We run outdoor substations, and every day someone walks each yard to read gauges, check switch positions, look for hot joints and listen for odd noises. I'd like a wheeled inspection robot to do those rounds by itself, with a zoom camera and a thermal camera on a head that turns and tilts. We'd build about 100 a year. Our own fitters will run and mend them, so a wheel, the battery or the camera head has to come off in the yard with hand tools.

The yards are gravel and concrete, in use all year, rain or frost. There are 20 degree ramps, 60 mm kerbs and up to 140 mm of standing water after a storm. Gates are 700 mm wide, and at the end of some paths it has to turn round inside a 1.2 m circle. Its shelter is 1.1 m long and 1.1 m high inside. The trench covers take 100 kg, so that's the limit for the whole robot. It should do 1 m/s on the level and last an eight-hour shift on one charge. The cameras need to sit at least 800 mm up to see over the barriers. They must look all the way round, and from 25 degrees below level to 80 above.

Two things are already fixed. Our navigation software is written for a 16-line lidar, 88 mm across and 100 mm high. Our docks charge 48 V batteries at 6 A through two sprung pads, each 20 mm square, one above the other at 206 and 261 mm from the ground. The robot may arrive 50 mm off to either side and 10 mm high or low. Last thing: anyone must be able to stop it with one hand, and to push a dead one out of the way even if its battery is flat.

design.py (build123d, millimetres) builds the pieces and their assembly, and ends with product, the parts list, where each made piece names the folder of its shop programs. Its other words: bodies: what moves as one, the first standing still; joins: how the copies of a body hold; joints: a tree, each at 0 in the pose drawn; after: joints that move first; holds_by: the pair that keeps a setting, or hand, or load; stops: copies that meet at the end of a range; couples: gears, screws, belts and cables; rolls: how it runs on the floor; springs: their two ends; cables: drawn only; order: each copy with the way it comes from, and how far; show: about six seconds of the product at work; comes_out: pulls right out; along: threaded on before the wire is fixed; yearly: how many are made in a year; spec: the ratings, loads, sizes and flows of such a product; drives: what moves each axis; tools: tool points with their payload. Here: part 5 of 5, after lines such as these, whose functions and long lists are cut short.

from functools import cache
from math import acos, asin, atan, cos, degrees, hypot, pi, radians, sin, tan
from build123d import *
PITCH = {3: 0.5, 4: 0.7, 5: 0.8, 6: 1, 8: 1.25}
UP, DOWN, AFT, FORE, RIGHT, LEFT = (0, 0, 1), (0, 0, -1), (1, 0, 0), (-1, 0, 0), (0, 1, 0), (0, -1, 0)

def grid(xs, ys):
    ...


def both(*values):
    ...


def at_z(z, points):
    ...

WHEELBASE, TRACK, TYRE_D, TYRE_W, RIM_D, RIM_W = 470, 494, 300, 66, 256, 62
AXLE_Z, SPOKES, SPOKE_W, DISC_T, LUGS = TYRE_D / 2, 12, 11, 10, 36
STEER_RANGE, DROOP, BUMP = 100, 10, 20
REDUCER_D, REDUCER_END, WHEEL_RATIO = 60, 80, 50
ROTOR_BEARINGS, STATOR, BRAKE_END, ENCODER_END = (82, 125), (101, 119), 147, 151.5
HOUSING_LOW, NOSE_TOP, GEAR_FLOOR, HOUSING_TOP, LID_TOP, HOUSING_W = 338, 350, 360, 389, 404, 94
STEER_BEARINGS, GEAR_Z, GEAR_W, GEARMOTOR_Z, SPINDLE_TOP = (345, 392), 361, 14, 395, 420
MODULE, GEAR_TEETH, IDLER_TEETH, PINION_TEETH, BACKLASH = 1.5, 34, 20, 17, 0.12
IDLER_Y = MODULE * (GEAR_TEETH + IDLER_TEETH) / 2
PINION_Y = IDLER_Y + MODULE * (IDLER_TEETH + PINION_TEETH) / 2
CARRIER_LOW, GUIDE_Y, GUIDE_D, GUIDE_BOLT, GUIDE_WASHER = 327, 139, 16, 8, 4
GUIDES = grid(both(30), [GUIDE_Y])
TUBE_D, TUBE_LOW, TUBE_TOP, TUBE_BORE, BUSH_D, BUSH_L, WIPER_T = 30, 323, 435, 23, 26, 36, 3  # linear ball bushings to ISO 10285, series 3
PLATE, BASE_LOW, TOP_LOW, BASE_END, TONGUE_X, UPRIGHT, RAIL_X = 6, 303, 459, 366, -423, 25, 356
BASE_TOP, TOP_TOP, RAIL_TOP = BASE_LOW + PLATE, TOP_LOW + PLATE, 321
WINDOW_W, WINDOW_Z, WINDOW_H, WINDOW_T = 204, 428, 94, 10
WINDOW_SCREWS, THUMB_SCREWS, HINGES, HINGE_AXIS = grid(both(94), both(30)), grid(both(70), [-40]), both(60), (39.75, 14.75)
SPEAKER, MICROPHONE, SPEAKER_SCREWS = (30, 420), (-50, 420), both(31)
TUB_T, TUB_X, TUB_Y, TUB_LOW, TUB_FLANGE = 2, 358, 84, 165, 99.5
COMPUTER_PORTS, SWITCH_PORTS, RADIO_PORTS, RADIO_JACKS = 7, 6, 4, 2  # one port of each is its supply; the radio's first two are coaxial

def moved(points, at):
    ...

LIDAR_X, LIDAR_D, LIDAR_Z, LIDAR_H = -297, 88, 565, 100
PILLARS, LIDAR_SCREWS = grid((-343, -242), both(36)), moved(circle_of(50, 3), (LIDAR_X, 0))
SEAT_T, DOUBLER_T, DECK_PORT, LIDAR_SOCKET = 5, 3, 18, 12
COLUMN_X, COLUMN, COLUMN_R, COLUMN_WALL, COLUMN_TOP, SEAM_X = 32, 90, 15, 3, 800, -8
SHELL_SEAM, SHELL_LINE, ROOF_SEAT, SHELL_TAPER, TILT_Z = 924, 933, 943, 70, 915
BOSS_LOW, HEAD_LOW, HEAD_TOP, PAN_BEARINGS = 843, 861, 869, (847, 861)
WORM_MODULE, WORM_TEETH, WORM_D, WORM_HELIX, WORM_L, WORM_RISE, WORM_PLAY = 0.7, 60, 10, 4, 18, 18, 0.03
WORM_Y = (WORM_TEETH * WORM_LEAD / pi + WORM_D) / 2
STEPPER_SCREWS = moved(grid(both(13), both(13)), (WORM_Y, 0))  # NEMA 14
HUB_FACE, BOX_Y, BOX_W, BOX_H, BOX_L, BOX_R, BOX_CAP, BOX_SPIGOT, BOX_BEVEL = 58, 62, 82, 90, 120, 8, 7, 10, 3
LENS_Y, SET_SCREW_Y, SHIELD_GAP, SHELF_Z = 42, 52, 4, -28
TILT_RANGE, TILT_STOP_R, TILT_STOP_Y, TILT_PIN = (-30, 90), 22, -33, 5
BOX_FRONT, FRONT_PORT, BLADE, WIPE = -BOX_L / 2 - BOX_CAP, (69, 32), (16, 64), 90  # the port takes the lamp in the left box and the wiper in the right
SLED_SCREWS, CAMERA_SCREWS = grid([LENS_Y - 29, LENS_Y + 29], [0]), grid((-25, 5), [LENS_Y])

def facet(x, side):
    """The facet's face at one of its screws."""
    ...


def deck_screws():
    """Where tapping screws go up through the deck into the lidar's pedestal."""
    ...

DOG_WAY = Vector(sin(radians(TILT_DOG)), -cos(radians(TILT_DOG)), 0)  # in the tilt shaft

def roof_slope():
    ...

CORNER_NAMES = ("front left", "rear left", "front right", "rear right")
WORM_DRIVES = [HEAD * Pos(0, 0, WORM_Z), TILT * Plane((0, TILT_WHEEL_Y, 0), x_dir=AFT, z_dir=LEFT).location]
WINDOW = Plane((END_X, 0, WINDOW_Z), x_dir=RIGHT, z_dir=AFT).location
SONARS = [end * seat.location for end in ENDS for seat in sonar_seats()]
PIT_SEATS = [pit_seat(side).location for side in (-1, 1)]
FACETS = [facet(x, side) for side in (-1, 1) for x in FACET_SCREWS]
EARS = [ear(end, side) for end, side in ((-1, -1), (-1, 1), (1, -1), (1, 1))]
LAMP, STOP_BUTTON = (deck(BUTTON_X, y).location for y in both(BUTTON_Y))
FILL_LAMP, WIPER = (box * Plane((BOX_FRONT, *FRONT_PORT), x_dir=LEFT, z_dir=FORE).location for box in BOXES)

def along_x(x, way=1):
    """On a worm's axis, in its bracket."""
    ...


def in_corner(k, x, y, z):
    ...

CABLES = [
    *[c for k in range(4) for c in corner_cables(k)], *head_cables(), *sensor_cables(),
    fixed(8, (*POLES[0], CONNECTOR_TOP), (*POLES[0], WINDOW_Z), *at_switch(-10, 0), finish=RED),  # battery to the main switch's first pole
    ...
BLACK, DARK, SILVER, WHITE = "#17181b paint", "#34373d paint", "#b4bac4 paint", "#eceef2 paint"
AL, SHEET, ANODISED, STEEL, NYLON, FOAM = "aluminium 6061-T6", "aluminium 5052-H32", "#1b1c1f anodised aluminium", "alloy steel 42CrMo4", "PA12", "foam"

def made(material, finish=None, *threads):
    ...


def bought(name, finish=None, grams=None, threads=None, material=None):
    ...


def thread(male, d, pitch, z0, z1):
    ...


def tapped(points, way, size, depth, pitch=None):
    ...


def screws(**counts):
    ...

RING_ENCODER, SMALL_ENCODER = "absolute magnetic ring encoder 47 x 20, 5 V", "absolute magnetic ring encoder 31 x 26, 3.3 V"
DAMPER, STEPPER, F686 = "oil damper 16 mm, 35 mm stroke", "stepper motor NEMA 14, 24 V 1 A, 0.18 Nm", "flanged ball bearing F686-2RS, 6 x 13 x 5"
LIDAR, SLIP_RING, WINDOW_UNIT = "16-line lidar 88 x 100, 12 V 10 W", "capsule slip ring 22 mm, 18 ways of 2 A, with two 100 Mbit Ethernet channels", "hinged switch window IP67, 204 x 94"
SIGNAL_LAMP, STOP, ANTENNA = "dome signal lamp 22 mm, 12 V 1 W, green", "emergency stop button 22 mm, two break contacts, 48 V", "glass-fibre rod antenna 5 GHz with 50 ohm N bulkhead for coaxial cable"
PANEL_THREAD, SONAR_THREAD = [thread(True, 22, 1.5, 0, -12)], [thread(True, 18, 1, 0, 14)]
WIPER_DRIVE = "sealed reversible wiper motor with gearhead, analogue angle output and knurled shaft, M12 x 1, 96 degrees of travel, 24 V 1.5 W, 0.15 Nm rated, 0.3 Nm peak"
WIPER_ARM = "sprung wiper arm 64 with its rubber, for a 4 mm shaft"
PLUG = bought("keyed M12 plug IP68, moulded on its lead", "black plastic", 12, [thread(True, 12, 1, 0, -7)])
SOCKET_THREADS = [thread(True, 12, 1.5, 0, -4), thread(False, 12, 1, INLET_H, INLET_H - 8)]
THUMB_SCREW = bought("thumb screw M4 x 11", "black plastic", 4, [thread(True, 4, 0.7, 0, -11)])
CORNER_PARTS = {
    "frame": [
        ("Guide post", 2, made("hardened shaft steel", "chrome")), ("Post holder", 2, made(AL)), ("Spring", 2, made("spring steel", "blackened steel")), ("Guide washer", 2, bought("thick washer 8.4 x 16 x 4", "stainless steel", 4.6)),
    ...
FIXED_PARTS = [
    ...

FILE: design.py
    ("Release socket", 1, bought("five-pole M12 panel socket for a 22 mm hole, IP67, 60 V 4 A", "black plastic", 20, [*PANEL_THREAD, thread(False, 12, 1, 4, -4)])),
    ("Run plug", 1, bought("five-pole M12 bridging plug IP67, poles 4 and 5 linked", "black plastic", 6, [thread(True, 12, 1, 0, -7)])),

    ("Window frame", 1, bought(WINDOW_UNIT, "#d5dbe2 plastic", 90, tapped(at_z(0, WINDOW_SCREWS), UP, 4, 8) + tapped(at_z(WINDOW_T, THUMB_SCREWS), DOWN, 4, 8), "PC")),
    ("Window lid", 1, bought(WINDOW_UNIT, "clear", 60, material="PC")), ("Thumb screw", 2, THUMB_SCREW),
    ("Battery gauge", 1, bought("self-adhesive battery display 48 V 0.2 W", "black plastic", 20)), ("Main switch", 1, bought("operator of the rotary main switch, 22 mm", "dark grey plastic", 20, PANEL_THREAD)),
    ("Switch block", 1, bought("clip-on two-pole load switch block 60 V DC 40 A, 42 x 42 x 50", "grey plastic", 110)),
    ("Service socket", 1, bought("RJ45 panel socket 22 mm", "dark grey plastic", 20, PANEL_THREAD)), ("Microphone", 1, bought("weatherproof microphone 5 V, 22 mm", "black plastic", 20, PANEL_THREAD)),
    ("Speaker", 1, bought("weatherproof speaker 50 mm, 8 ohm 3 W", "black plastic", 60, tapped(at_z(0, grid(SPEAKER_SCREWS, [0])), DOWN, 3, 6))),
    ("Lamp base", 1, bought(SIGNAL_LAMP, "black plastic", 25, PANEL_THREAD)), ("Lamp dome", 1, bought(SIGNAL_LAMP, "#35f06a plastic", 15)),
    ("Stop button", 1, bought(STOP, "#d9b4a4 plastic", 40, PANEL_THREAD)), ("Stop button head", 1, bought(STOP, "#e0141e plastic", 12)),
    ("Panel nut", 6, bought("panel nut M22 x 1.5", "nickel", 5, [thread(False, 22, 1.5, 0, 4)])), ("Socket nut", 3, bought("bulkhead nut M16 x 1", "nickel", 3, [thread(False, 16, 1, 0, 3)])),
    ("Antenna base", 2, made(NYLON, SILVER)), ("Antenna socket", 2, bought(ANTENNA, "chrome", 70, [thread(True, 16, 1, 0, -10)])), ("Antenna", 2, bought(ANTENNA, "#9fb4c4 plastic", 60)),
    ("Deck doubler", 1, made(SHEET)), ("Puck drum", 1, made(NYLON, SILVER)), ("Puck", 1, bought("weather sensor with satellite antenna, 12 V 1 W", "white plastic", 90, [thread(True, 16, 1, 0, -10)])),
    ("Lidar pedestal", 1, made(NYLON, SILVER)), ("Lidar plate", 1, made(AL, SILVER)), ("Lidar hood", 1, made(NYLON, SILVER)), ("Lidar pillar", 4, made(AL)),
    ("Lidar base", 1, bought(LIDAR, "aluminium", 280, tapped(at_z(0, moved(LIDAR_SCREWS, (-LIDAR_X, 0))), UP, 4, 10) + tapped([(LIDAR_D / 2, 0, LIDAR_SOCKET)], FORE, 12, 8, 1))),
    ("Lidar plug", 1, PLUG), ("Lidar window", 1, bought(LIDAR, "#08080c plastic", 420)), ("Lidar top", 1, bought(LIDAR, "aluminium", 80)),
    ("Column", 1, made("aluminium 6063-T6", SILVER)), ("Column foot", 1, made(NYLON, SILVER)), ("Column cap", 1, made(AL)), ("Collar", 1, made(NYLON, SILVER)),
    ("Cap dowel", 2, bought("ISO2338 5x16")), ("Socket plate", 1, made(AL)), ("Head plug", 4, PLUG),
    ("Head socket", 4, bought("keyed M12 panel socket IP68, 4 A, coded A for supply, B for CAN, D for Ethernet", "nickel", 10, SOCKET_THREADS)),
    ("Cable clip", 2, bought("screw-on cable ring, 22 mm bore, M4", "black plastic", 3, tapped([(0, 0, 0)], DOWN, 4, 7))), ("Slip ring", 1, bought(SLIP_RING, "black plastic", 30)),
    ("Pan base", 1, made(AL, SILVER)), ("Pan spindle", 1, made(STEEL)),
    ("Pan nut", 1, bought("thin hexagon nut M20 x 1, 24 across flats", "steel", 7, [thread(False, 20, 1, 0, 5)])), ("Spindle spacer", 1, made("steel C45")),
    *screws(Board_screw=10, Tray_unit_screw=12, Tray_screw=4, Mount_screw=4, Unit_screw=10, Bar_screw=4, Handle_screw=8, Battery_screw=4, Tub_screw=8, Bumper_screw=3,
            Edge_screw=2, Facet_screw=8, Ear_screw=4, Skirt_screw=6, Rail_screw=4, Window_screw=4, Speaker_screw=2, Deck_screw=2, Lidar_screw=3, Hood_screw=2, Plate_screw=4,
            Pillar_screw=4, Clip_screw=2, Column_screw=2, Column_bolt=4, Head_bolt=4, Slip_ring_screw=2, Pan_screw=4, Case_screw=4, Antenna_screw=6,
            Hatch_screw=8, Catch_screw=2, Connector_screw=2, Socket_plate_screw=2)]

PAN_PARTS = [
    ("Head base", 1, made(AL)), ("Pan spacer", 1, made(AL)), ("Cheek", 2, made(AL)), ("Worm bracket", 2, made(AL)), ("Head shell", 1, made(NYLON, WHITE)), ("Head roof", 1, made(NYLON, WHITE)),
    ("Head board", 1, made("FR4", "green plastic")), ("Head board spacer", 4, bought("spacer 3.2 x 6 x 6", "white plastic", material="PA6")),
    ("Head bearing outer ring", 4, bought("BEARING 6804")), ("Worm bearing outer ring", 4, bought(F686, "steel", 2)), ("Head read head", 2, bought(SMALL_ENCODER, "black plastic", 3)),
    ("Stepper", 2, bought(STEPPER, "black paint", 180, tapped(at_z(0, moved(STEPPER_SCREWS, (-WORM_Y, 0))), UP, 3, 5))), ("Slip ring rotor", 1, bought(SLIP_RING, "black plastic", 5)),  # its leads turn the rotor
    ("Front head gasket", 1, made(FOAM, "black rubber")), ("Rear head gasket", 1, made(FOAM, "black rubber")), ("Boss O-ring", 1, bought("ORING 42x2", material="rubber NBR")),
    ("V-ring", 1, bought("V-ring seal V-40A for a 42 mm shaft, 7 wide as fitted", "black rubber", 4, material="rubber NBR")),
    ("Roof insert", 4, bought("INSERT M3x6")), ("Roof seal", 4, bought("bonded sealing washer M3, 3.6 x 7.5 x 1", "stainless steel", 0.2)),
    ("Tilt stop pin", 2, bought("ISO2338 5x16")), ("Type plate", 1, bought("self-adhesive aluminium type plate 46 x 18", "aluminium", 1.5)),
    *screws(Cheek_screw=4, Head_board_screw=4, Shell_screw=3, Roof_screw=4, Head_reader_screw=2, Stepper_screw=8, Bracket_screw=4)]

TILT_PARTS = [
    ("Tilt shaft", 1, made(STEEL)), ("Tilt hub", 2, made(AL, WHITE)), ("Camera housing", 2, made("aluminium 6063-T6", WHITE)), ("Camera front", 2, made(AL, WHITE)),
    ("Camera back", 2, made(AL, WHITE)), ("Camera sled", 2, made(SHEET)), ("Left sunshield", 1, made(SHEET, WHITE)), ("Right sunshield", 1, made(SHEET, WHITE)),
    ("Thermal imager", 1, bought("radiometric thermal imager 640 x 512, 12 V 2 W", "black paint", 220, tapped(at_z(SHELF_Z, CAMERA_SCREWS), UP, 3, 6))),
    ("Zoom camera", 1, bought("30x zoom camera block, 12 V 4 W", "black paint", 280, tapped(at_z(SHELF_Z, CAMERA_SCREWS), UP, 3, 6))),
    ("Germanium window", 1, bought("germanium window 56 x 3", "#2a2433 plastic", 39)), ("Glass window", 1, bought("heated glass window 56 x 3, 12 V 2 W, self-limiting", "clear", 18, material="glass")),
    ("Hub bush", 2, bought("nylon tube 12 x 1.5, 8 long", "black plastic", material="PA6")), ("Hub V-ring", 2, bought("V-ring seal for a 30 mm shaft", "black rubber", 2, material="rubber NBR")),
    ("Tilt dog", 1, bought("ISO2338 5x20")), ("Fill lamp", 1, bought("sealed LED spot M12 x 1, 12 V 2 W", "aluminium", 6, [thread(True, 12, 1, 0, -16)])),
    ("Wiper drive", 1, bought(WIPER_DRIVE, "stainless steel", 25, [thread(True, 12, 1, 0, -BOX_CAP - BOX_SPIGOT)])),
    ("Sunshield spacer", 4, bought("spacer 3.2 x 8 x 4", "aluminium", material=AL)), *screws(Set_screw=2, Tilt_hub_screw=8, Sunshield_screw=4, Box_screw=4, Sled_screw=4, Camera_screw=4)]
WIPER_PARTS = [
    ("Wiper shaft", 1, bought(WIPER_DRIVE, "stainless steel", 2)), ("Wiper arm", 1, bought(WIPER_ARM, "black paint", 3)),
    ("Wiper blade", 1, bought(WIPER_ARM, "black rubber", 0.5, material="silicone"))]

# The first half of each belongs to the pan drive, the second to the tilt drive.
WORM_PARTS = [
    ("Worm", 2, made(STEEL)), ("Worm bearing inner ring", 4, bought(F686, "steel", 1)), ("Worm shim", 2, bought("shim ring 6 x 8 x 0.5", "steel", 0.1)), ("Worm nut", 2, bought("ISO4035 M6")),
    ("Coupling", 2, bought("clamp coupling 6 to 5, 15 x 18", "aluminium", 7)), ("Stepper shaft", 2, bought(STEPPER, "steel", 5))]
WORM_WHEEL_PARTS = [
    ("Worm wheel", 2, bought("throated bronze worm wheel, module 0.7, 60 teeth, one start, bore 20 with keyway", "bronze", material="phosphor bronze")),
    ("Worm wheel key", 2, bought("parallel key DIN 6885 A 4 x 4 x 14", "steel", 2)), ("Worm wheel shim", 2, bought("shim ring 20 x 23.5 x 1", "steel", 1)),
    ("Head encoder ring", 2, bought(SMALL_ENCODER, "steel", 6)), ("Head bearing inner ring", 4, bought("BEARING 6804"))]

ALL_PARTS = [(name, 4 * count, how) for parts in CORNER_PARTS.values() for name, count, how in parts] + FIXED_PARTS + PAN_PARTS + TILT_PARTS + WIPER_PARTS + WORM_PARTS + WORM_WHEEL_PARTS
COUNT = {name: count for name, count, _ in ALL_PARTS}


def share(k, of, *names):
    """The k-th of so many equal shares of these pieces' copies."""
    return [f"{name}-{n + 1}" for name in names for n in range(k * COUNT[name] // of, (k + 1) * COUNT[name] // of)]


def every(*names):
    return share(0, 1, *names)


def names_of(parts):
    return [name for name, _, _ in parts]


def pairs(a, b, how):
    """Joins each copy of the longer list to its share of the shorter."""
    count = max(len(a), len(b))
    return [[a[n * len(a) // count], b[n * len(b) // count], how] for n in range(count)]


def join(a, b, how):
    return pairs(every(a), every(b), how)


def step(copies, way=None, travel=60):
    return {"put": [copies] if isinstance(copies, str) else copies, **({"from": list(way), "travel": travel} if way else {})}


def group(name, *steps):
    return {"group": name, "steps": list(steps)}


def one_by_one(copies, ways, travel=30):
    return [step(copy, way, travel) for copy, way in zip(copies, ways)]


def outward(place, sign=1):
    return tuple(Plane(place).z_dir * sign)


# ---------------------------------------------------------------- order of assembly
def corner_groups(k):
    name, c = CORNER_NAMES[k], lambda *names: share(k, 4, *names)
    inboard, outboard = (RIGHT, LEFT) if k < 2 else (LEFT, RIGHT)
    bearing = lambda kind, n: [c(f"{kind} bearing inner ring")[n], c(f"{kind} bearing outer ring")[n]]
    return [
        group(f"{name} rotor", step(c("Rotor shaft")), step(c("Rotor"), inboard), step(bearing("Rotor", 1), inboard), step(bearing("Rotor", 0), outboard)),
        group(f"{name} shield", step(c("End shield")), step(c("Lead sleeve"), inboard), step(c("Shield O-ring"), outboard), step(c("Wave washer"), outboard)),
        group(f"{name} motor", step(c("Motor housing")), step(c("Stator"), inboard), step(f"@{name} rotor", inboard, 80), step(f"@{name} shield", inboard),
              step(c("Brake", "Brake disc"), inboard), step(c("Encoder magnet"), inboard), step(c("Motor encoder"), inboard), step(c("Brake screw"), inboard), step(c("Motor O-ring"), inboard),
              step(c("Motor cover"), inboard), step(c("Shield screw"), inboard), step(c("Motor socket"), UP)),
        group(f"{name} axle", step(c("Axle")), step(c("Reducer", "Reducer carrier", "Reducer sun"), inboard), step(c("Bonded seal"), outboard, 80), step(c("Reducer screw"), outboard, 80)),
        group(f"{name} hub", step(c("Hub")), step(c("Hub seal"), inboard), step(bearing("Wheel", 1), outboard), step(c("Hub spacer", "Axle spacer"), outboard), step(bearing("Wheel", 0), outboard)),
        group(f"{name} cap", step(c("Hub cap")), step(c("Cap O-ring"), inboard)),
        group(f"{name} leg", step(c("Leg")), step(c("Leg arm"), UP), step(c("Leg screw"), UP), step(c("Stop pin"), UP),
              *one_by_one(c("Leg O-ring"), (outboard, inboard)), step(f"@{name} axle", outboard), step(f"@{name} motor", inboard), step(c("Drive bolt"), inboard, 100), step(f"@{name} hub", outboard), step(c("Axle nut"), outboard),
              step(c("Half shaft"), outboard, 110), step(f"@{name} cap", outboard), step(c("Cap screw"), outboard)),
        group(f"{name} idler", step(c("Idler")), step(c("Idler bush"), UP)),
        group(f"{name} lid", step(c("Steering lid")), step(c("Steering gearmotor", "Gearmotor shaft"), UP), step(c("Gearmotor screw"), DOWN), step(c("Pinion"), DOWN), step(c("Pinion screw"), inboard)),
        *[group(f"{name} guide {n + 1}", step(c("Guide tube")[n]), *one_by_one(c("Guide bush")[2 * n:2 * n + 2] + c("Post wiper")[2 * n:2 * n + 2], (DOWN, UP) * 2)) for n in (0, 1)],
        group(name, step(c("Steering housing")), *[step(f"@{name} guide {n}", DOWN, 120) for n in (1, 2)], step(bearing("Steering", 0), DOWN), step(c("Steering seal"), DOWN), step(c("Steering spindle"), DOWN, 110),
              {"put": c("Steering key"), "path": [list(Vector(inboard) * 5), [0, 0, 70]]}, step(c("Steering gear"), UP, 70), step(bearing("Pinion", 0), UP), step(c("Idler pin"), UP), step(f"@{name} idler", UP),
              step(c("Lid dowel", "Nose post", "Gear case seal"), UP), step(f"@{name} lid", UP, 70), step(c("Steering wave washer"), UP), step(bearing("Steering", 1), UP), step(c("Post screw", "Lid screw"), UP, 110),
              step(c("Spindle nut"), UP), step(c("Steering encoder ring"), UP), step(c("Steering read head"), UP), step(c("Steering reader screw"), UP), step(f"@{name} leg", DOWN), step(c("Spindle screw"), DOWN, 30),
              # the wheel's cable goes down the spindle plug first, and is shut in
              step(c("Cable bush"), UP), step(c("Cable clamp"), inboard, 20), step(c("Clamp screw"), UP, 20), step(c("Arm cover"), DOWN, 30), *one_by_one(c("Arm cover screw"), (DOWN, outboard)),
              step(c("Leg cover"), inboard), step(c("Leg cover screw"), inboard), step(c("Leg grommet"), inboard, 15), step(c("Motor plug"), UP, 30),
              step(c("Damper", "Damper rod"), UP, 80), step(c("Damper screw"), DOWN, 30), step(c("Bump stop"), UP), step(c("Spring"), UP, 80)),
        # It goes in low, with its springs slack on their tubes; the posts drop through the top plate, and the buffer goes under it once the springs are loaded.
        # The posts' bolts and their holders' screws are left loose until the corner has been pushed from end to end of its travel.
        {"put": [f"@{name}"], "path": [[0, 0, BASE_TOP + 0.5 - TUBE_LOW], list(Vector(outboard) * 250)]}, step(c("Guide post"), UP, 170), step(c("Guide washer"), DOWN, 10), step(c("Guide bolt"), DOWN, 25),
        step(c("Post holder"), UP, 20), step(c("Holder screw"), UP, 20), step(c("Rod screw"), UP, 30), step(c("Rebound buffer"), inboard, 40), step(c("Buffer screw"), DOWN, 30)]


def corner_finish(k):
    c, outboard = lambda *names: share(k, 4, *names), LEFT if k < 2 else RIGHT
    return [step(c("Pod cover"), UP, 120), *one_by_one(c("Pod screw"), (FORE, AFT) if k < 2 else (AFT, FORE), 15),
            group(f"{CORNER_NAMES[k]} wheel", step(c("Wheel")), {"put": c("Tyre"), "in_place": "poured"}),  # the rubber is moulded onto the rim
            step(f"@{CORNER_NAMES[k]} wheel", outboard, 90), step(c("Wheel bolt"), outboard)]


def end_group(k, name, *steps):
    seats = SONARS[4 * k:4 * k + 4]
    return [group(name, step(f"{name.capitalize()} panel-1"), *one_by_one(share(k, 2, "Ear nut"), [-p.z_dir for p in EARS[2 * k:]], 8),
                  *one_by_one(share(k, 2, "Ultrasonic sensor"), [outward(p, -1) for p in seats]), *one_by_one(every("Sensor sleeve")[4 * k:], [outward(p) for p in seats]), step(f"End seal-{k + 1}", UP), *steps),
            step(f"@{name}", (2 * k - 1, 0, 0), 120), step(share(k, 2, "Rail screw"), UP, 20)]


def worm_group(k, name):
    c = lambda *names: share(k, 2, *names)
    bearing = lambda n: [c("Worm bearing inner ring")[n], c("Worm bearing outer ring")[n]]
    return [group(f"{name} wheel", step(c("Worm wheel")), step(c("Head encoder ring"), outward(WORM_DRIVES[k], -1))),
            group(f"{name} worm", step(c("Worm bracket")), step(c("Worm"), FORE, 70), step(bearing(0), FORE), step(bearing(1), AFT), step(c("Worm shim"), FORE), step(c("Worm nut"), FORE),
                  step(c("Coupling"), AFT), step(c("Stepper", "Stepper shaft"), AFT), step(c("Stepper screw"), FORE, 12))]


def camera_group(k, module, window, shield, *fittings):
    c, inboard = lambda *names: share(k, 2, *names), (RIGHT, LEFT)[k]
    return [group(f"sled {k + 1}", step(c("Camera sled")), step(module, AFT, 90), step(c("Camera screw"), DOWN)),
            group(f"lens {k + 1}", step(c("Camera front")), step(window, FORE), *fittings, step(f"@sled {k + 1}", AFT), step(c("Sled screw"), AFT, 110)),
            group(f"camera {k + 1}", step(c("Camera housing")), step(c("Tilt hub"), inboard), step(c("Tilt hub screw"), inboard), step(c("Hub bush", "Hub V-ring"), inboard), step(f"@lens {k + 1}", FORE, 130), step(c("Camera back"), AFT),
                  step(c("Box screw"), DOWN), step(c("Sunshield spacer"), UP), step(shield, UP), step(c("Sunshield screw"), UP))]


def head_bearing(n):
    return [f"Head bearing inner ring-{n}", f"Head bearing outer ring-{n}"]


ORDER = [
    # the frame is welded, then coated
    step("Base plate-1"), step(every("End rail"), UP), step(["Cover lug-2", "Cover lug-5"], DOWN), step(every("Upright"), UP), step(["Cover lug-1", "Cover lug-3"], LEFT),
    step(["Cover lug-4", "Cover lug-6"], RIGHT), step("Top plate-1", UP),
    step("Column-1", UP), step(every("Column bolt"), DOWN),
    step(every("Lidar pillar"), UP), step(every("Pillar screw"), DOWN),
    group("case", step("Board case-1"), step("Case gasket-1", DOWN), step(["Lead membrane-1", *every("Case insert")], UP)),
    group("tray", step("Tray-1"), step(every("Tray mount"), DOWN), step(every("Tray screw", "Board spacer"), UP), step(every("Controller board", "Power board"), UP), step(every("Board screw"), UP),
          step("@case", UP), step(every("Case screw"), UP), step(every("Servo driver", "Converter", "Contactor"), UP, 90), step(every("Tray unit screw"), UP, 90)),
    step("@tray", LEFT, 300), step(every("Mount screw"), DOWN), step(every("Computer", "Ethernet switch", "Radio", "Inertial unit"), UP), step(every("Unit screw"), UP),
    *[group(f"contact {k + 1}", step(f"Contact plate-{k + 1}"), step(every("Contact stud")[k::2], AFT)) for k in (0, 1)],
    group("contacts", step("Contact block-1"), step("@contact 1", AFT), step("@contact 2", AFT), step(every("Contact nut"), FORE)),
    *[group(f"handle {k + 1}", step(share(k, 2, "Handle bar")), *one_by_one(share(k, 2, "Handle arm") + share(k, 2, "Bar screw"), ((AFT, FORE), (FORE, AFT))[k] * 2)) for k in (0, 1)],
    group("tub", step("Tub-1"), step(every("Block nut"), FORE, 15), step(every("Hatch nut"), UP, 15), step("@contacts", AFT), step(every("Block screw"), AFT), step(every("Ring terminal"), FORE), step(every("Terminal nut"), FORE),
          step("@handle 1", LEFT), step(share(0, 2, "Handle screw"), RIGHT, 20), step("@handle 2", RIGHT), step(share(1, 2, "Handle screw"), LEFT, 20)),
    step(every("Battery connector", "Connector pin"), DOWN), step(every("Connector screw"), DOWN),
    # the contacts' two leads are drawn up through the base plate's rear window as the tub rises
    step("@tub", DOWN), step(every("Tub screw"), DOWN, 20),
    *[s for k in range(4) for s in corner_groups(k)],
    *end_group(0, "nose", step("Nose grommet-1", UP, 15), step("Speaker-1", AFT), step(every("Speaker screw"), FORE), step("Microphone-1", FORE), step("Panel nut-5", AFT)),
    group("bumper", step("Bumper bracket-1"), step("Safety edge-1", FORE), step(every("Edge screw"), AFT, 15),
          *one_by_one(every("Pit sensor"), [outward(p, -1) for p in PIT_SEATS]), *one_by_one(every("Sensor sleeve")[8:], map(outward, PIT_SEATS))),
    step("@bumper", DOWN), step(every("Bumper screw"), DOWN, 20),
    *end_group(1, "tail", step(["Main switch-1", "Service socket-1", "Battery gauge-1"], AFT), step(["Panel nut-3", "Panel nut-4"], FORE), step("Switch block-1", FORE), step(["Window frame-1", "Window lid-1"], AFT),
               step(every("Window screw"), FORE), step(every("Thumb screw"), AFT), step("Release socket-1", DOWN), step("Panel nut-6", UP, 30), step("Run plug-1", DOWN, 20)),
    *[group(f"antenna {k}", step(f"Antenna base-{k}"), step(f"Socket nut-{k}", DOWN), step([f"Antenna socket-{k}", f"Antenna-{k}"], UP)) for k in (1, 2)],
    group("puck", step("Puck drum-1"), step("Puck-1", UP), step("Socket nut-3", DOWN)),
    group("deck", step("Deck-1"), *one_by_one(every("Facet nut"), [-p.z_dir for p in FACETS], 6), step("Lidar pedestal-1", UP), step("@antenna 1", UP), step("@antenna 2", UP), step("@puck", UP),
          step(every("Deck screw"), -deck_screws()[0].z_dir, 30), step("Deck doubler-1", outward(LAMP, -1)), step(every("Antenna screw"), outward(LAMP, -1), 30),
          step(["Lamp base-1", "Lamp dome-1"], outward(LAMP)), step(["Stop button-1", "Stop button head-1"], outward(LAMP)),
          step(["Panel nut-1", "Panel nut-2"], outward(LAMP, -1)), *one_by_one(every("Front seam seal", "Rear seam seal"), [facet(0, side).z_dir for side in (-1, 1) * 2]),
          *one_by_one(every("Facet spacer"), [p.z_dir for p in FACETS], 10)),
    step("@deck", UP, 380),
    # Every lead is plugged in while the sides are open and the board case has no lid. The free plugs for head and lidar are left hanging out of column and duct.
    {"put": every("Plug")[:COMPUTER_PORTS], "path": [[0, -15, 0], [-60, 0, 0], [0, -200, 0]]}, step(every("Plug")[COMPUTER_PORTS:COMPUTER_PORTS + SWITCH_PORTS], LEFT, 200),
    step(every("Plug")[COMPUTER_PORTS + SWITCH_PORTS:] + every("Coax plug"), RIGHT, 200),
    group("case lid", step("Case lid-1"), step("Case gasket-2", DOWN), step("Lead membrane-2", DOWN)),
    {"put": ["@case lid"], "path": [[0, 0, 12], [0, -200, 0]]}, {"put": every("Case thumb screw"), "path": [[0, 0, 25], [0, -200, 0]]},
    *[group(f"side {k}", step(panel), {"put": [f"Slit filler-{k}"], "in_place": "poured"}) for k, panel in enumerate(every("Left panel", "Right panel"), 1)], step("@side 1", UP, 300), step("@side 2", UP, 300),
    *one_by_one(every("Facet screw", "Ear screw"), [p.z_dir for p in FACETS + EARS], 15), step(share(0, 2, "Skirt screw"), LEFT, 15), step(share(1, 2, "Skirt screw"), RIGHT, 15),
    step("Column foot-1", UP, 280), step(every("Cable clip"), UP, 150), *one_by_one(every("Clip screw"), (LEFT, RIGHT)),
    group("lidar", step("Lidar plate-1"), step(["Lidar base-1", "Lidar window-1", "Lidar top-1"], UP), step(every("Lidar screw"), DOWN), step("Lidar plug-1", AFT, 20),
          step("Lidar hood-1", UP, 120), step(every("Hood screw"), DOWN)),
    {"put": ["@lidar"], "path": [[-12, 0, 0], [0, 0, 60]]}, step(every("Plate screw"), UP, 140),
    # the head is built and tested on the bench
    *worm_group(0, "pan"), *worm_group(1, "tilt"), *camera_group(0, "Thermal imager-1", "Germanium window-1", "Left sunshield-1", step("Fill lamp-1", FORE)),
    *camera_group(1, "Zoom camera-1", "Glass window-1", "Right sunshield-1", step(["Wiper drive-1", "Wiper shaft-1"], AFT), step(["Wiper arm-1", "Wiper blade-1"], FORE)),
    group("shell", step("Head shell-1"), step(every("Roof insert", "Boss O-ring"), UP, 100), step(every("Front head gasket", "Rear head gasket"), UP)), group("roof", step("Head roof-1"), step("Type plate-1", roof_slope().z_dir)),
    group("left cheek", step("Cheek-1"), step(head_bearing(3), LEFT), step(every("Tilt stop pin"), RIGHT)),
    group("right cheek", step("Cheek-2"), step(head_bearing(4), RIGHT), step("Head read head-2", LEFT), step("Head reader screw-2", LEFT)),
    group("tilt axis", step("Tilt shaft-1"), step("Tilt dog-1", (DOG_WAY.X, 0, -DOG_WAY.Y)), step("Worm wheel key-2", UP), step("@tilt wheel", RIGHT), step("Worm wheel shim-2", RIGHT), step("@right cheek", RIGHT), step("@left cheek", LEFT)),
    group("cap", step("Column cap-1"), step(every("Cap dowel"), UP), step("Collar-1", UP)), group("sockets", step("Socket plate-1"), step(every("Head socket"), DOWN)),
    group("head", step("Head base-1"), step(head_bearing(2), DOWN), step(["Pan spacer-1", "Spindle spacer-1"], DOWN), step(head_bearing(1), DOWN), step("Pan spindle-1", DOWN, 70),
          step("Worm wheel shim-1", UP), step("Worm wheel key-1", RIGHT), step("@pan wheel", UP), step("Pan nut-1", UP), step("Head read head-1", FORE), step("Head reader screw-1", UP),
          step("@pan worm", RIGHT), step(share(0, 2, "Bracket screw"), DOWN), step(every("Head board spacer"), UP), step("Head board-1", UP), step(every("Head board screw"), UP),
          step("@tilt axis", UP, 80), step(every("Cheek screw"), DOWN), step("@tilt worm", UP), step(share(1, 2, "Bracket screw"), RIGHT), step("@camera 1", LEFT), step("@camera 2", RIGHT),
          step(every("Set screw"), UP), step("@shell", DOWN, 110), step(every("Shell screw"), DOWN), step("@roof", UP), step(every("Roof seal"), UP), step(every("Roof screw"), UP),
          step("V-ring-1", DOWN), step("Pan base-1", DOWN), step(every("Pan screw"), DOWN), step("@cap", DOWN), step(every("Head bolt"), DOWN, 80),
          step(["Slip ring-1", "Slip ring rotor-1"], DOWN, 100), step(every("Slip ring screw"), DOWN, 70), step("@sockets", DOWN), step(every("Socket plate screw"), DOWN),
          step(every("Head plug"), DOWN, 20)),  # it is plugged in just above the column, and lowered onto its leads' slack
    step("@head", UP, 110), *one_by_one(every("Column screw"), (LEFT, RIGHT)),
    *[s for k in range(4) for s in corner_finish(k)],
    # the battery comes last, the way it is changed: in from behind along the ground, then up
    group("battery", step("Battery hatch-1"), step("Battery-1", UP), step(every("Battery screw"), DOWN)),
    {"put": ["@battery"], "path": [[0, 0, 10 - TUB_LOW], [700, 0, 0]]}, step(every("Hatch screw"), DOWN, 20),
    step(every("Hatch catch"), DOWN, 20), step(every("Catch screw"), DOWN, 20)]


# ---------------------------------------------------------------- product
def corner_joints(k):
    name = CORNER_NAMES[k]
    hinge = lambda joint, on, moves, at, axis: {"name": f"{name} {joint}", "type": "hinge", "on": f"{name} {on}", "moves": f"{name} {moves}", "at": in_corner(k, *at), "axis": list(axis)}
    return [{"name": f"{name} suspension", "type": "slide", "on": "frame", "moves": f"{name} housing", "at": in_corner(k, 0, GUIDE_Y, NOSE_TOP), "axis": list(UP), "range": [-DROOP, BUMP]},
            {**hinge("steering", "housing", "leg", (0, 0, GEAR_Z), UP), "range": both(STEER_RANGE)},
            hinge("idler", "housing", "idler", (0, IDLER_Y, GEAR_Z), UP), hinge("pinion", "housing", "pinion", (0, PINION_Y, GEAR_Z), UP),
            hinge("wheel", "leg", "wheel", (0, 0, AXLE_Z), LEFT), hinge("rotor", "leg", "rotor", (0, STATOR[0], AXLE_Z), LEFT)]


def corner_couples(k):
    name = CORNER_NAMES[k]
    couple = lambda follows, drive, ratio, *between: {"follows": f"{name} {follows}", "drive": f"{name} {drive}", "ratio": ratio, "between": share(k, 4, *between)}
    return [couple("idler", "steering", -GEAR_TEETH / IDLER_TEETH, "Idler", "Steering gear"), couple("pinion", "idler", -IDLER_TEETH / PINION_TEETH, "Pinion", "Idler"),
            {**couple("rotor", "wheel", WHEEL_RATIO, "Reducer sun", "Reducer carrier"), "unit": True}]


def steer(*angles):
    return {f"{name} steering": angle for name, angle in zip(CORNER_NAMES, angles)}


SPIN = round(degrees(atan(WHEELBASE / TRACK)), 1)  # the steering angle for a turn on the spot
UNSCREWED = {f"{side} thumb screw": 16 * 360 for side in ("left", "right")}

product = {
    "name": "Wheeled substation inspection robot",
    "yearly": 100,
    "pieces": {name: how if "bought" in how else {"folder": name.lower().replace(" ", "_"), **how} for name, _, how in ALL_PARTS},
    "bodies": {
        "frame": ["Base plate-1"],
        **{f"{name} {body}": share(k, 4, *names_of(parts)) for k, name in enumerate(CORNER_NAMES) for body, parts in CORNER_PARTS.items() if body != "frame"},
        "pan": every(*names_of(PAN_PARTS)), "tilt": every(*names_of(TILT_PARTS)) + share(1, 2, *names_of(WORM_WHEEL_PARTS)),
        "pan worm": share(0, 2, *names_of(WORM_PARTS)), "tilt worm": share(1, 2, *names_of(WORM_PARTS)),
        "wiper": every(*names_of(WIPER_PARTS)), "window lid": ["Window lid-1"], **{name: [copy] for name, copy in zip(UNSCREWED, every("Thumb screw"))}},
    "joins": [
        # TIG fillet welds
        *join("Upright", "Base plate", "weld"), *join("Upright", "Top plate", "weld"), *join("End rail", "Base plate", "weld"),
        *[[f"Cover lug-{lug}", on, "weld"] for lug, on in enumerate(("Upright-1", "Base plate-1", "Upright-3", "Upright-2", "Base plate-1", "Upright-4"), 1)],
        *[j for a, b in (("Wheel bearing outer ring", "Hub"), ("Hub seal", "Hub"), ("Rotor bearing inner ring", "Rotor shaft"),
                         ("Pinion bearing outer ring", "Steering housing"), ("Steering seal", "Steering housing"), ("Cable bush", "Steering spindle"),
                         ("Idler pin", "Steering housing"), ("Lid dowel", "Steering housing"), ("Idler bush", "Idler"), ("Post wiper", "Guide tube"),
                         ("Stop pin", "Leg arm"), ("Bump stop", "Damper rod"), ("Block nut", "Tub"), ("Hatch nut", "Tub"), ("Facet nut", "Deck"), ("Case insert", "Board case"), ("Roof insert", "Head shell"),
                         ("Worm bearing outer ring", "Worm bracket"), ("Tilt dog", "Tilt shaft"), ("Cap dowel", "Column cap"), ("V-ring", "Head base"), ("Hub V-ring", "Tilt hub"),
                         ("Wiper arm", "Wiper shaft")) for j in join(a, b, "press")],
        *pairs(every("Steering bearing outer ring")[::2], every("Steering housing"), "press"), *pairs(every("Tilt stop pin"), ["Cheek-1"], "press"),
        *pairs(every("Head bearing outer ring"), ["Head base-1", "Head base-1", "Cheek-1", "Cheek-2"], "press"),
        *pairs(every("Ear nut"), ["Nose panel-1", "Tail panel-1"], "press"), *pairs(every("Contact stud"), every("Contact plate") * 2, "press"),
        *join("Coupling", "Worm", "clamp"), *join("Coupling", "Stepper shaft", "clamp"), *join("Switch block", "Main switch", "clamp"),
        *join("Tyre", "Wheel", "overmould"),
        *join("Stator", "Motor housing", "glue"), *join("Rotor", "Rotor shaft", "glue"), *join("Column foot", "Deck", "glue"), *join("Collar", "Column cap", "glue"),
        *join("Encoder magnet", "Rotor shaft", "glue"), *join("Steering encoder ring", "Steering spindle", "glue"), *join("Head encoder ring", "Worm wheel", "glue"),
        *join("Guide tube", "Steering housing", "glue"), *join("Hub bush", "Tilt hub", "glue"), *join("Lead sleeve", "End shield", "glue"),
        *pairs(every("Case gasket", "Lead membrane"), ["Board case-1", "Case lid-1", "Board case-1", "Case gasket-2"], "glue"),
        *join("Front seam seal", "Deck", "glue"), *join("Rear seam seal", "Deck", "glue"), *pairs(every("End seal", "Slit filler"), every("Nose panel", "Tail panel", "Left panel", "Right panel"), "glue"),
        *pairs(every("Front head gasket", "Rear head gasket"), ["Head shell-1"], "glue"), *join("Type plate", "Head roof", "glue"),
        *join("Antenna", "Antenna socket", "glue"),  # bonded into its ferrule as sold
        *join("Battery gauge", "Tail panel", "glue"), *pairs(["Germanium window-1", "Glass window-1"], every("Camera front"), "glue")],
    "joints": [
        *[j for k in range(4) for j in corner_joints(k)],
        {"name": "pan", "type": "hinge", "on": "frame", "moves": "pan", "at": [COLUMN_X, 0, HEAD_LOW], "axis": list(UP)},
        {"name": "tilt", "type": "hinge", "on": "pan", "moves": "tilt", "at": [COLUMN_X, 0, TILT_Z], "axis": list(RIGHT), "range": list(TILT_RANGE)},
        {"name": "wiper", "type": "hinge", "on": "tilt", "moves": "wiper", "at": list(WIPER.position), "axis": list(AFT), "range": [0, WIPE]},
        *[{"name": f"{name} worm", "type": "hinge", "on": "pan", "moves": f"{name} worm", "at": list((drive * along_x(0)).position), "axis": list(AFT)} for name, drive in zip(("pan", "tilt"), WORM_DRIVES)],
        *[{"name": name, "type": "screw", "on": "frame", "moves": name, "at": list((WINDOW * Pos(*at, WINDOW_T)).position), "axis": list(AFT), "pitch": PITCH[4], "range": [0, turn], "comes_out": True}
          for (name, turn), at in zip(UNSCREWED.items(), THUMB_SCREWS)],
        {"name": "window lid", "type": "hinge", "on": "frame", "moves": "window lid", "at": list((WINDOW * Pos(0, *HINGE_AXIS)).position), "axis": list(LEFT), "range": [0, 173],
         "after": UNSCREWED, "holds_by": "hand"}],
    "couples": [
        *[c for k in range(4) for c in corner_couples(k)],
        *[{"follows": f"{name} worm", "drive": name, "ratio": -WORM_TEETH, "between": [f"Worm-{k}", f"Worm wheel-{k}"]} for k, name in enumerate(("pan", "tilt"), 1)]],
    # The steering's stop pins meet the ends of their tracks 3 degrees beyond the range, and the tilt's dog meets its pins 2 degrees beyond.
    "stops": [{"joint": f"{name} suspension", "at": at, "between": share(k, 4, *pair)} for k, name in enumerate(CORNER_NAMES) for at, *pair in ((-DROOP, "Steering housing", "Rebound buffer"), (BUMP, "Damper", "Bump stop"))]
    + [{"joint": "window lid", "at": 0, "between": ["Window lid-1", "Window frame-1"]}],
    "springs": [{"copy": copy, "from": [f"{name} housing", in_corner(k, *at, HOUSING_TOP)], "to": ["frame", in_corner(k, *at, TOP_LOW)]}
                for k, name in enumerate(CORNER_NAMES) for copy, at in zip(share(k, 4, "Spring"), GUIDES)],
    "drives": [
        *[{"joint": f"{name} steering", "by": share(k, 4, "Steering gearmotor", "Gearmotor shaft"), "rated": 15, "peak": 30, "speed": 90} for k, name in enumerate(CORNER_NAMES)],
        *[{"joint": f"{name} wheel", "by": share(k, 4, "Stator", "Rotor"), "rated": 16, "peak": 36, "speed": 456, "brake": True} for k, name in enumerate(CORNER_NAMES)],
        *[{"joint": name, "by": share(k, 2, "Stepper", "Stepper shaft"), "rated": 3, "peak": 4, "speed": speed} for k, (name, speed) in enumerate((("pan", 60), ("tilt", 30)))],
        {"joint": "wiper", "by": ["Wiper drive-1", "Wiper shaft-1"], "rated": 0.15, "peak": 0.3, "speed": 120}],
    "rolls": {"along": list(FORE), "wheels": [[f"{name} wheel", f"Tyre-{k + 1}"] for k, name in enumerate(CORNER_NAMES)]},
    "tools": [{"on": "Camera front-2", "at": [COLUMN_X + BOX_FRONT, BOX_Y + LENS_Y, TILT_Z], "payload_kg": 0.5}],  # it carries only its cameras; the payload is a margin for ice
    "cables": CABLES,
    "order": ORDER,
    "show": [
        {"move": {"roll": 600}, "seconds": 1.5},
        {"move": {"pan": 70, "tilt": 50, "wiper": WIPE}, "seconds": 1.3},
        {"move": {"pan": -110, "tilt": -20, "wiper": 0}, "seconds": 1.7},
        {"move": {**steer(-SPIN, SPIN, SPIN, -SPIN), "pan": 0, "tilt": 0}, "seconds": 1.2},
        {"move": steer(90, 90, 90, 90), "seconds": 1.2},
        {"move": steer(0, 0, 0, 0), "seconds": 1},
        {"move": {"roll": 0}, "seconds": 1.5}],
    "spec": {"grams": 82500, "size": [947, 576, 967], "volts": 48, "watts": 120, "run_hours": 8}}
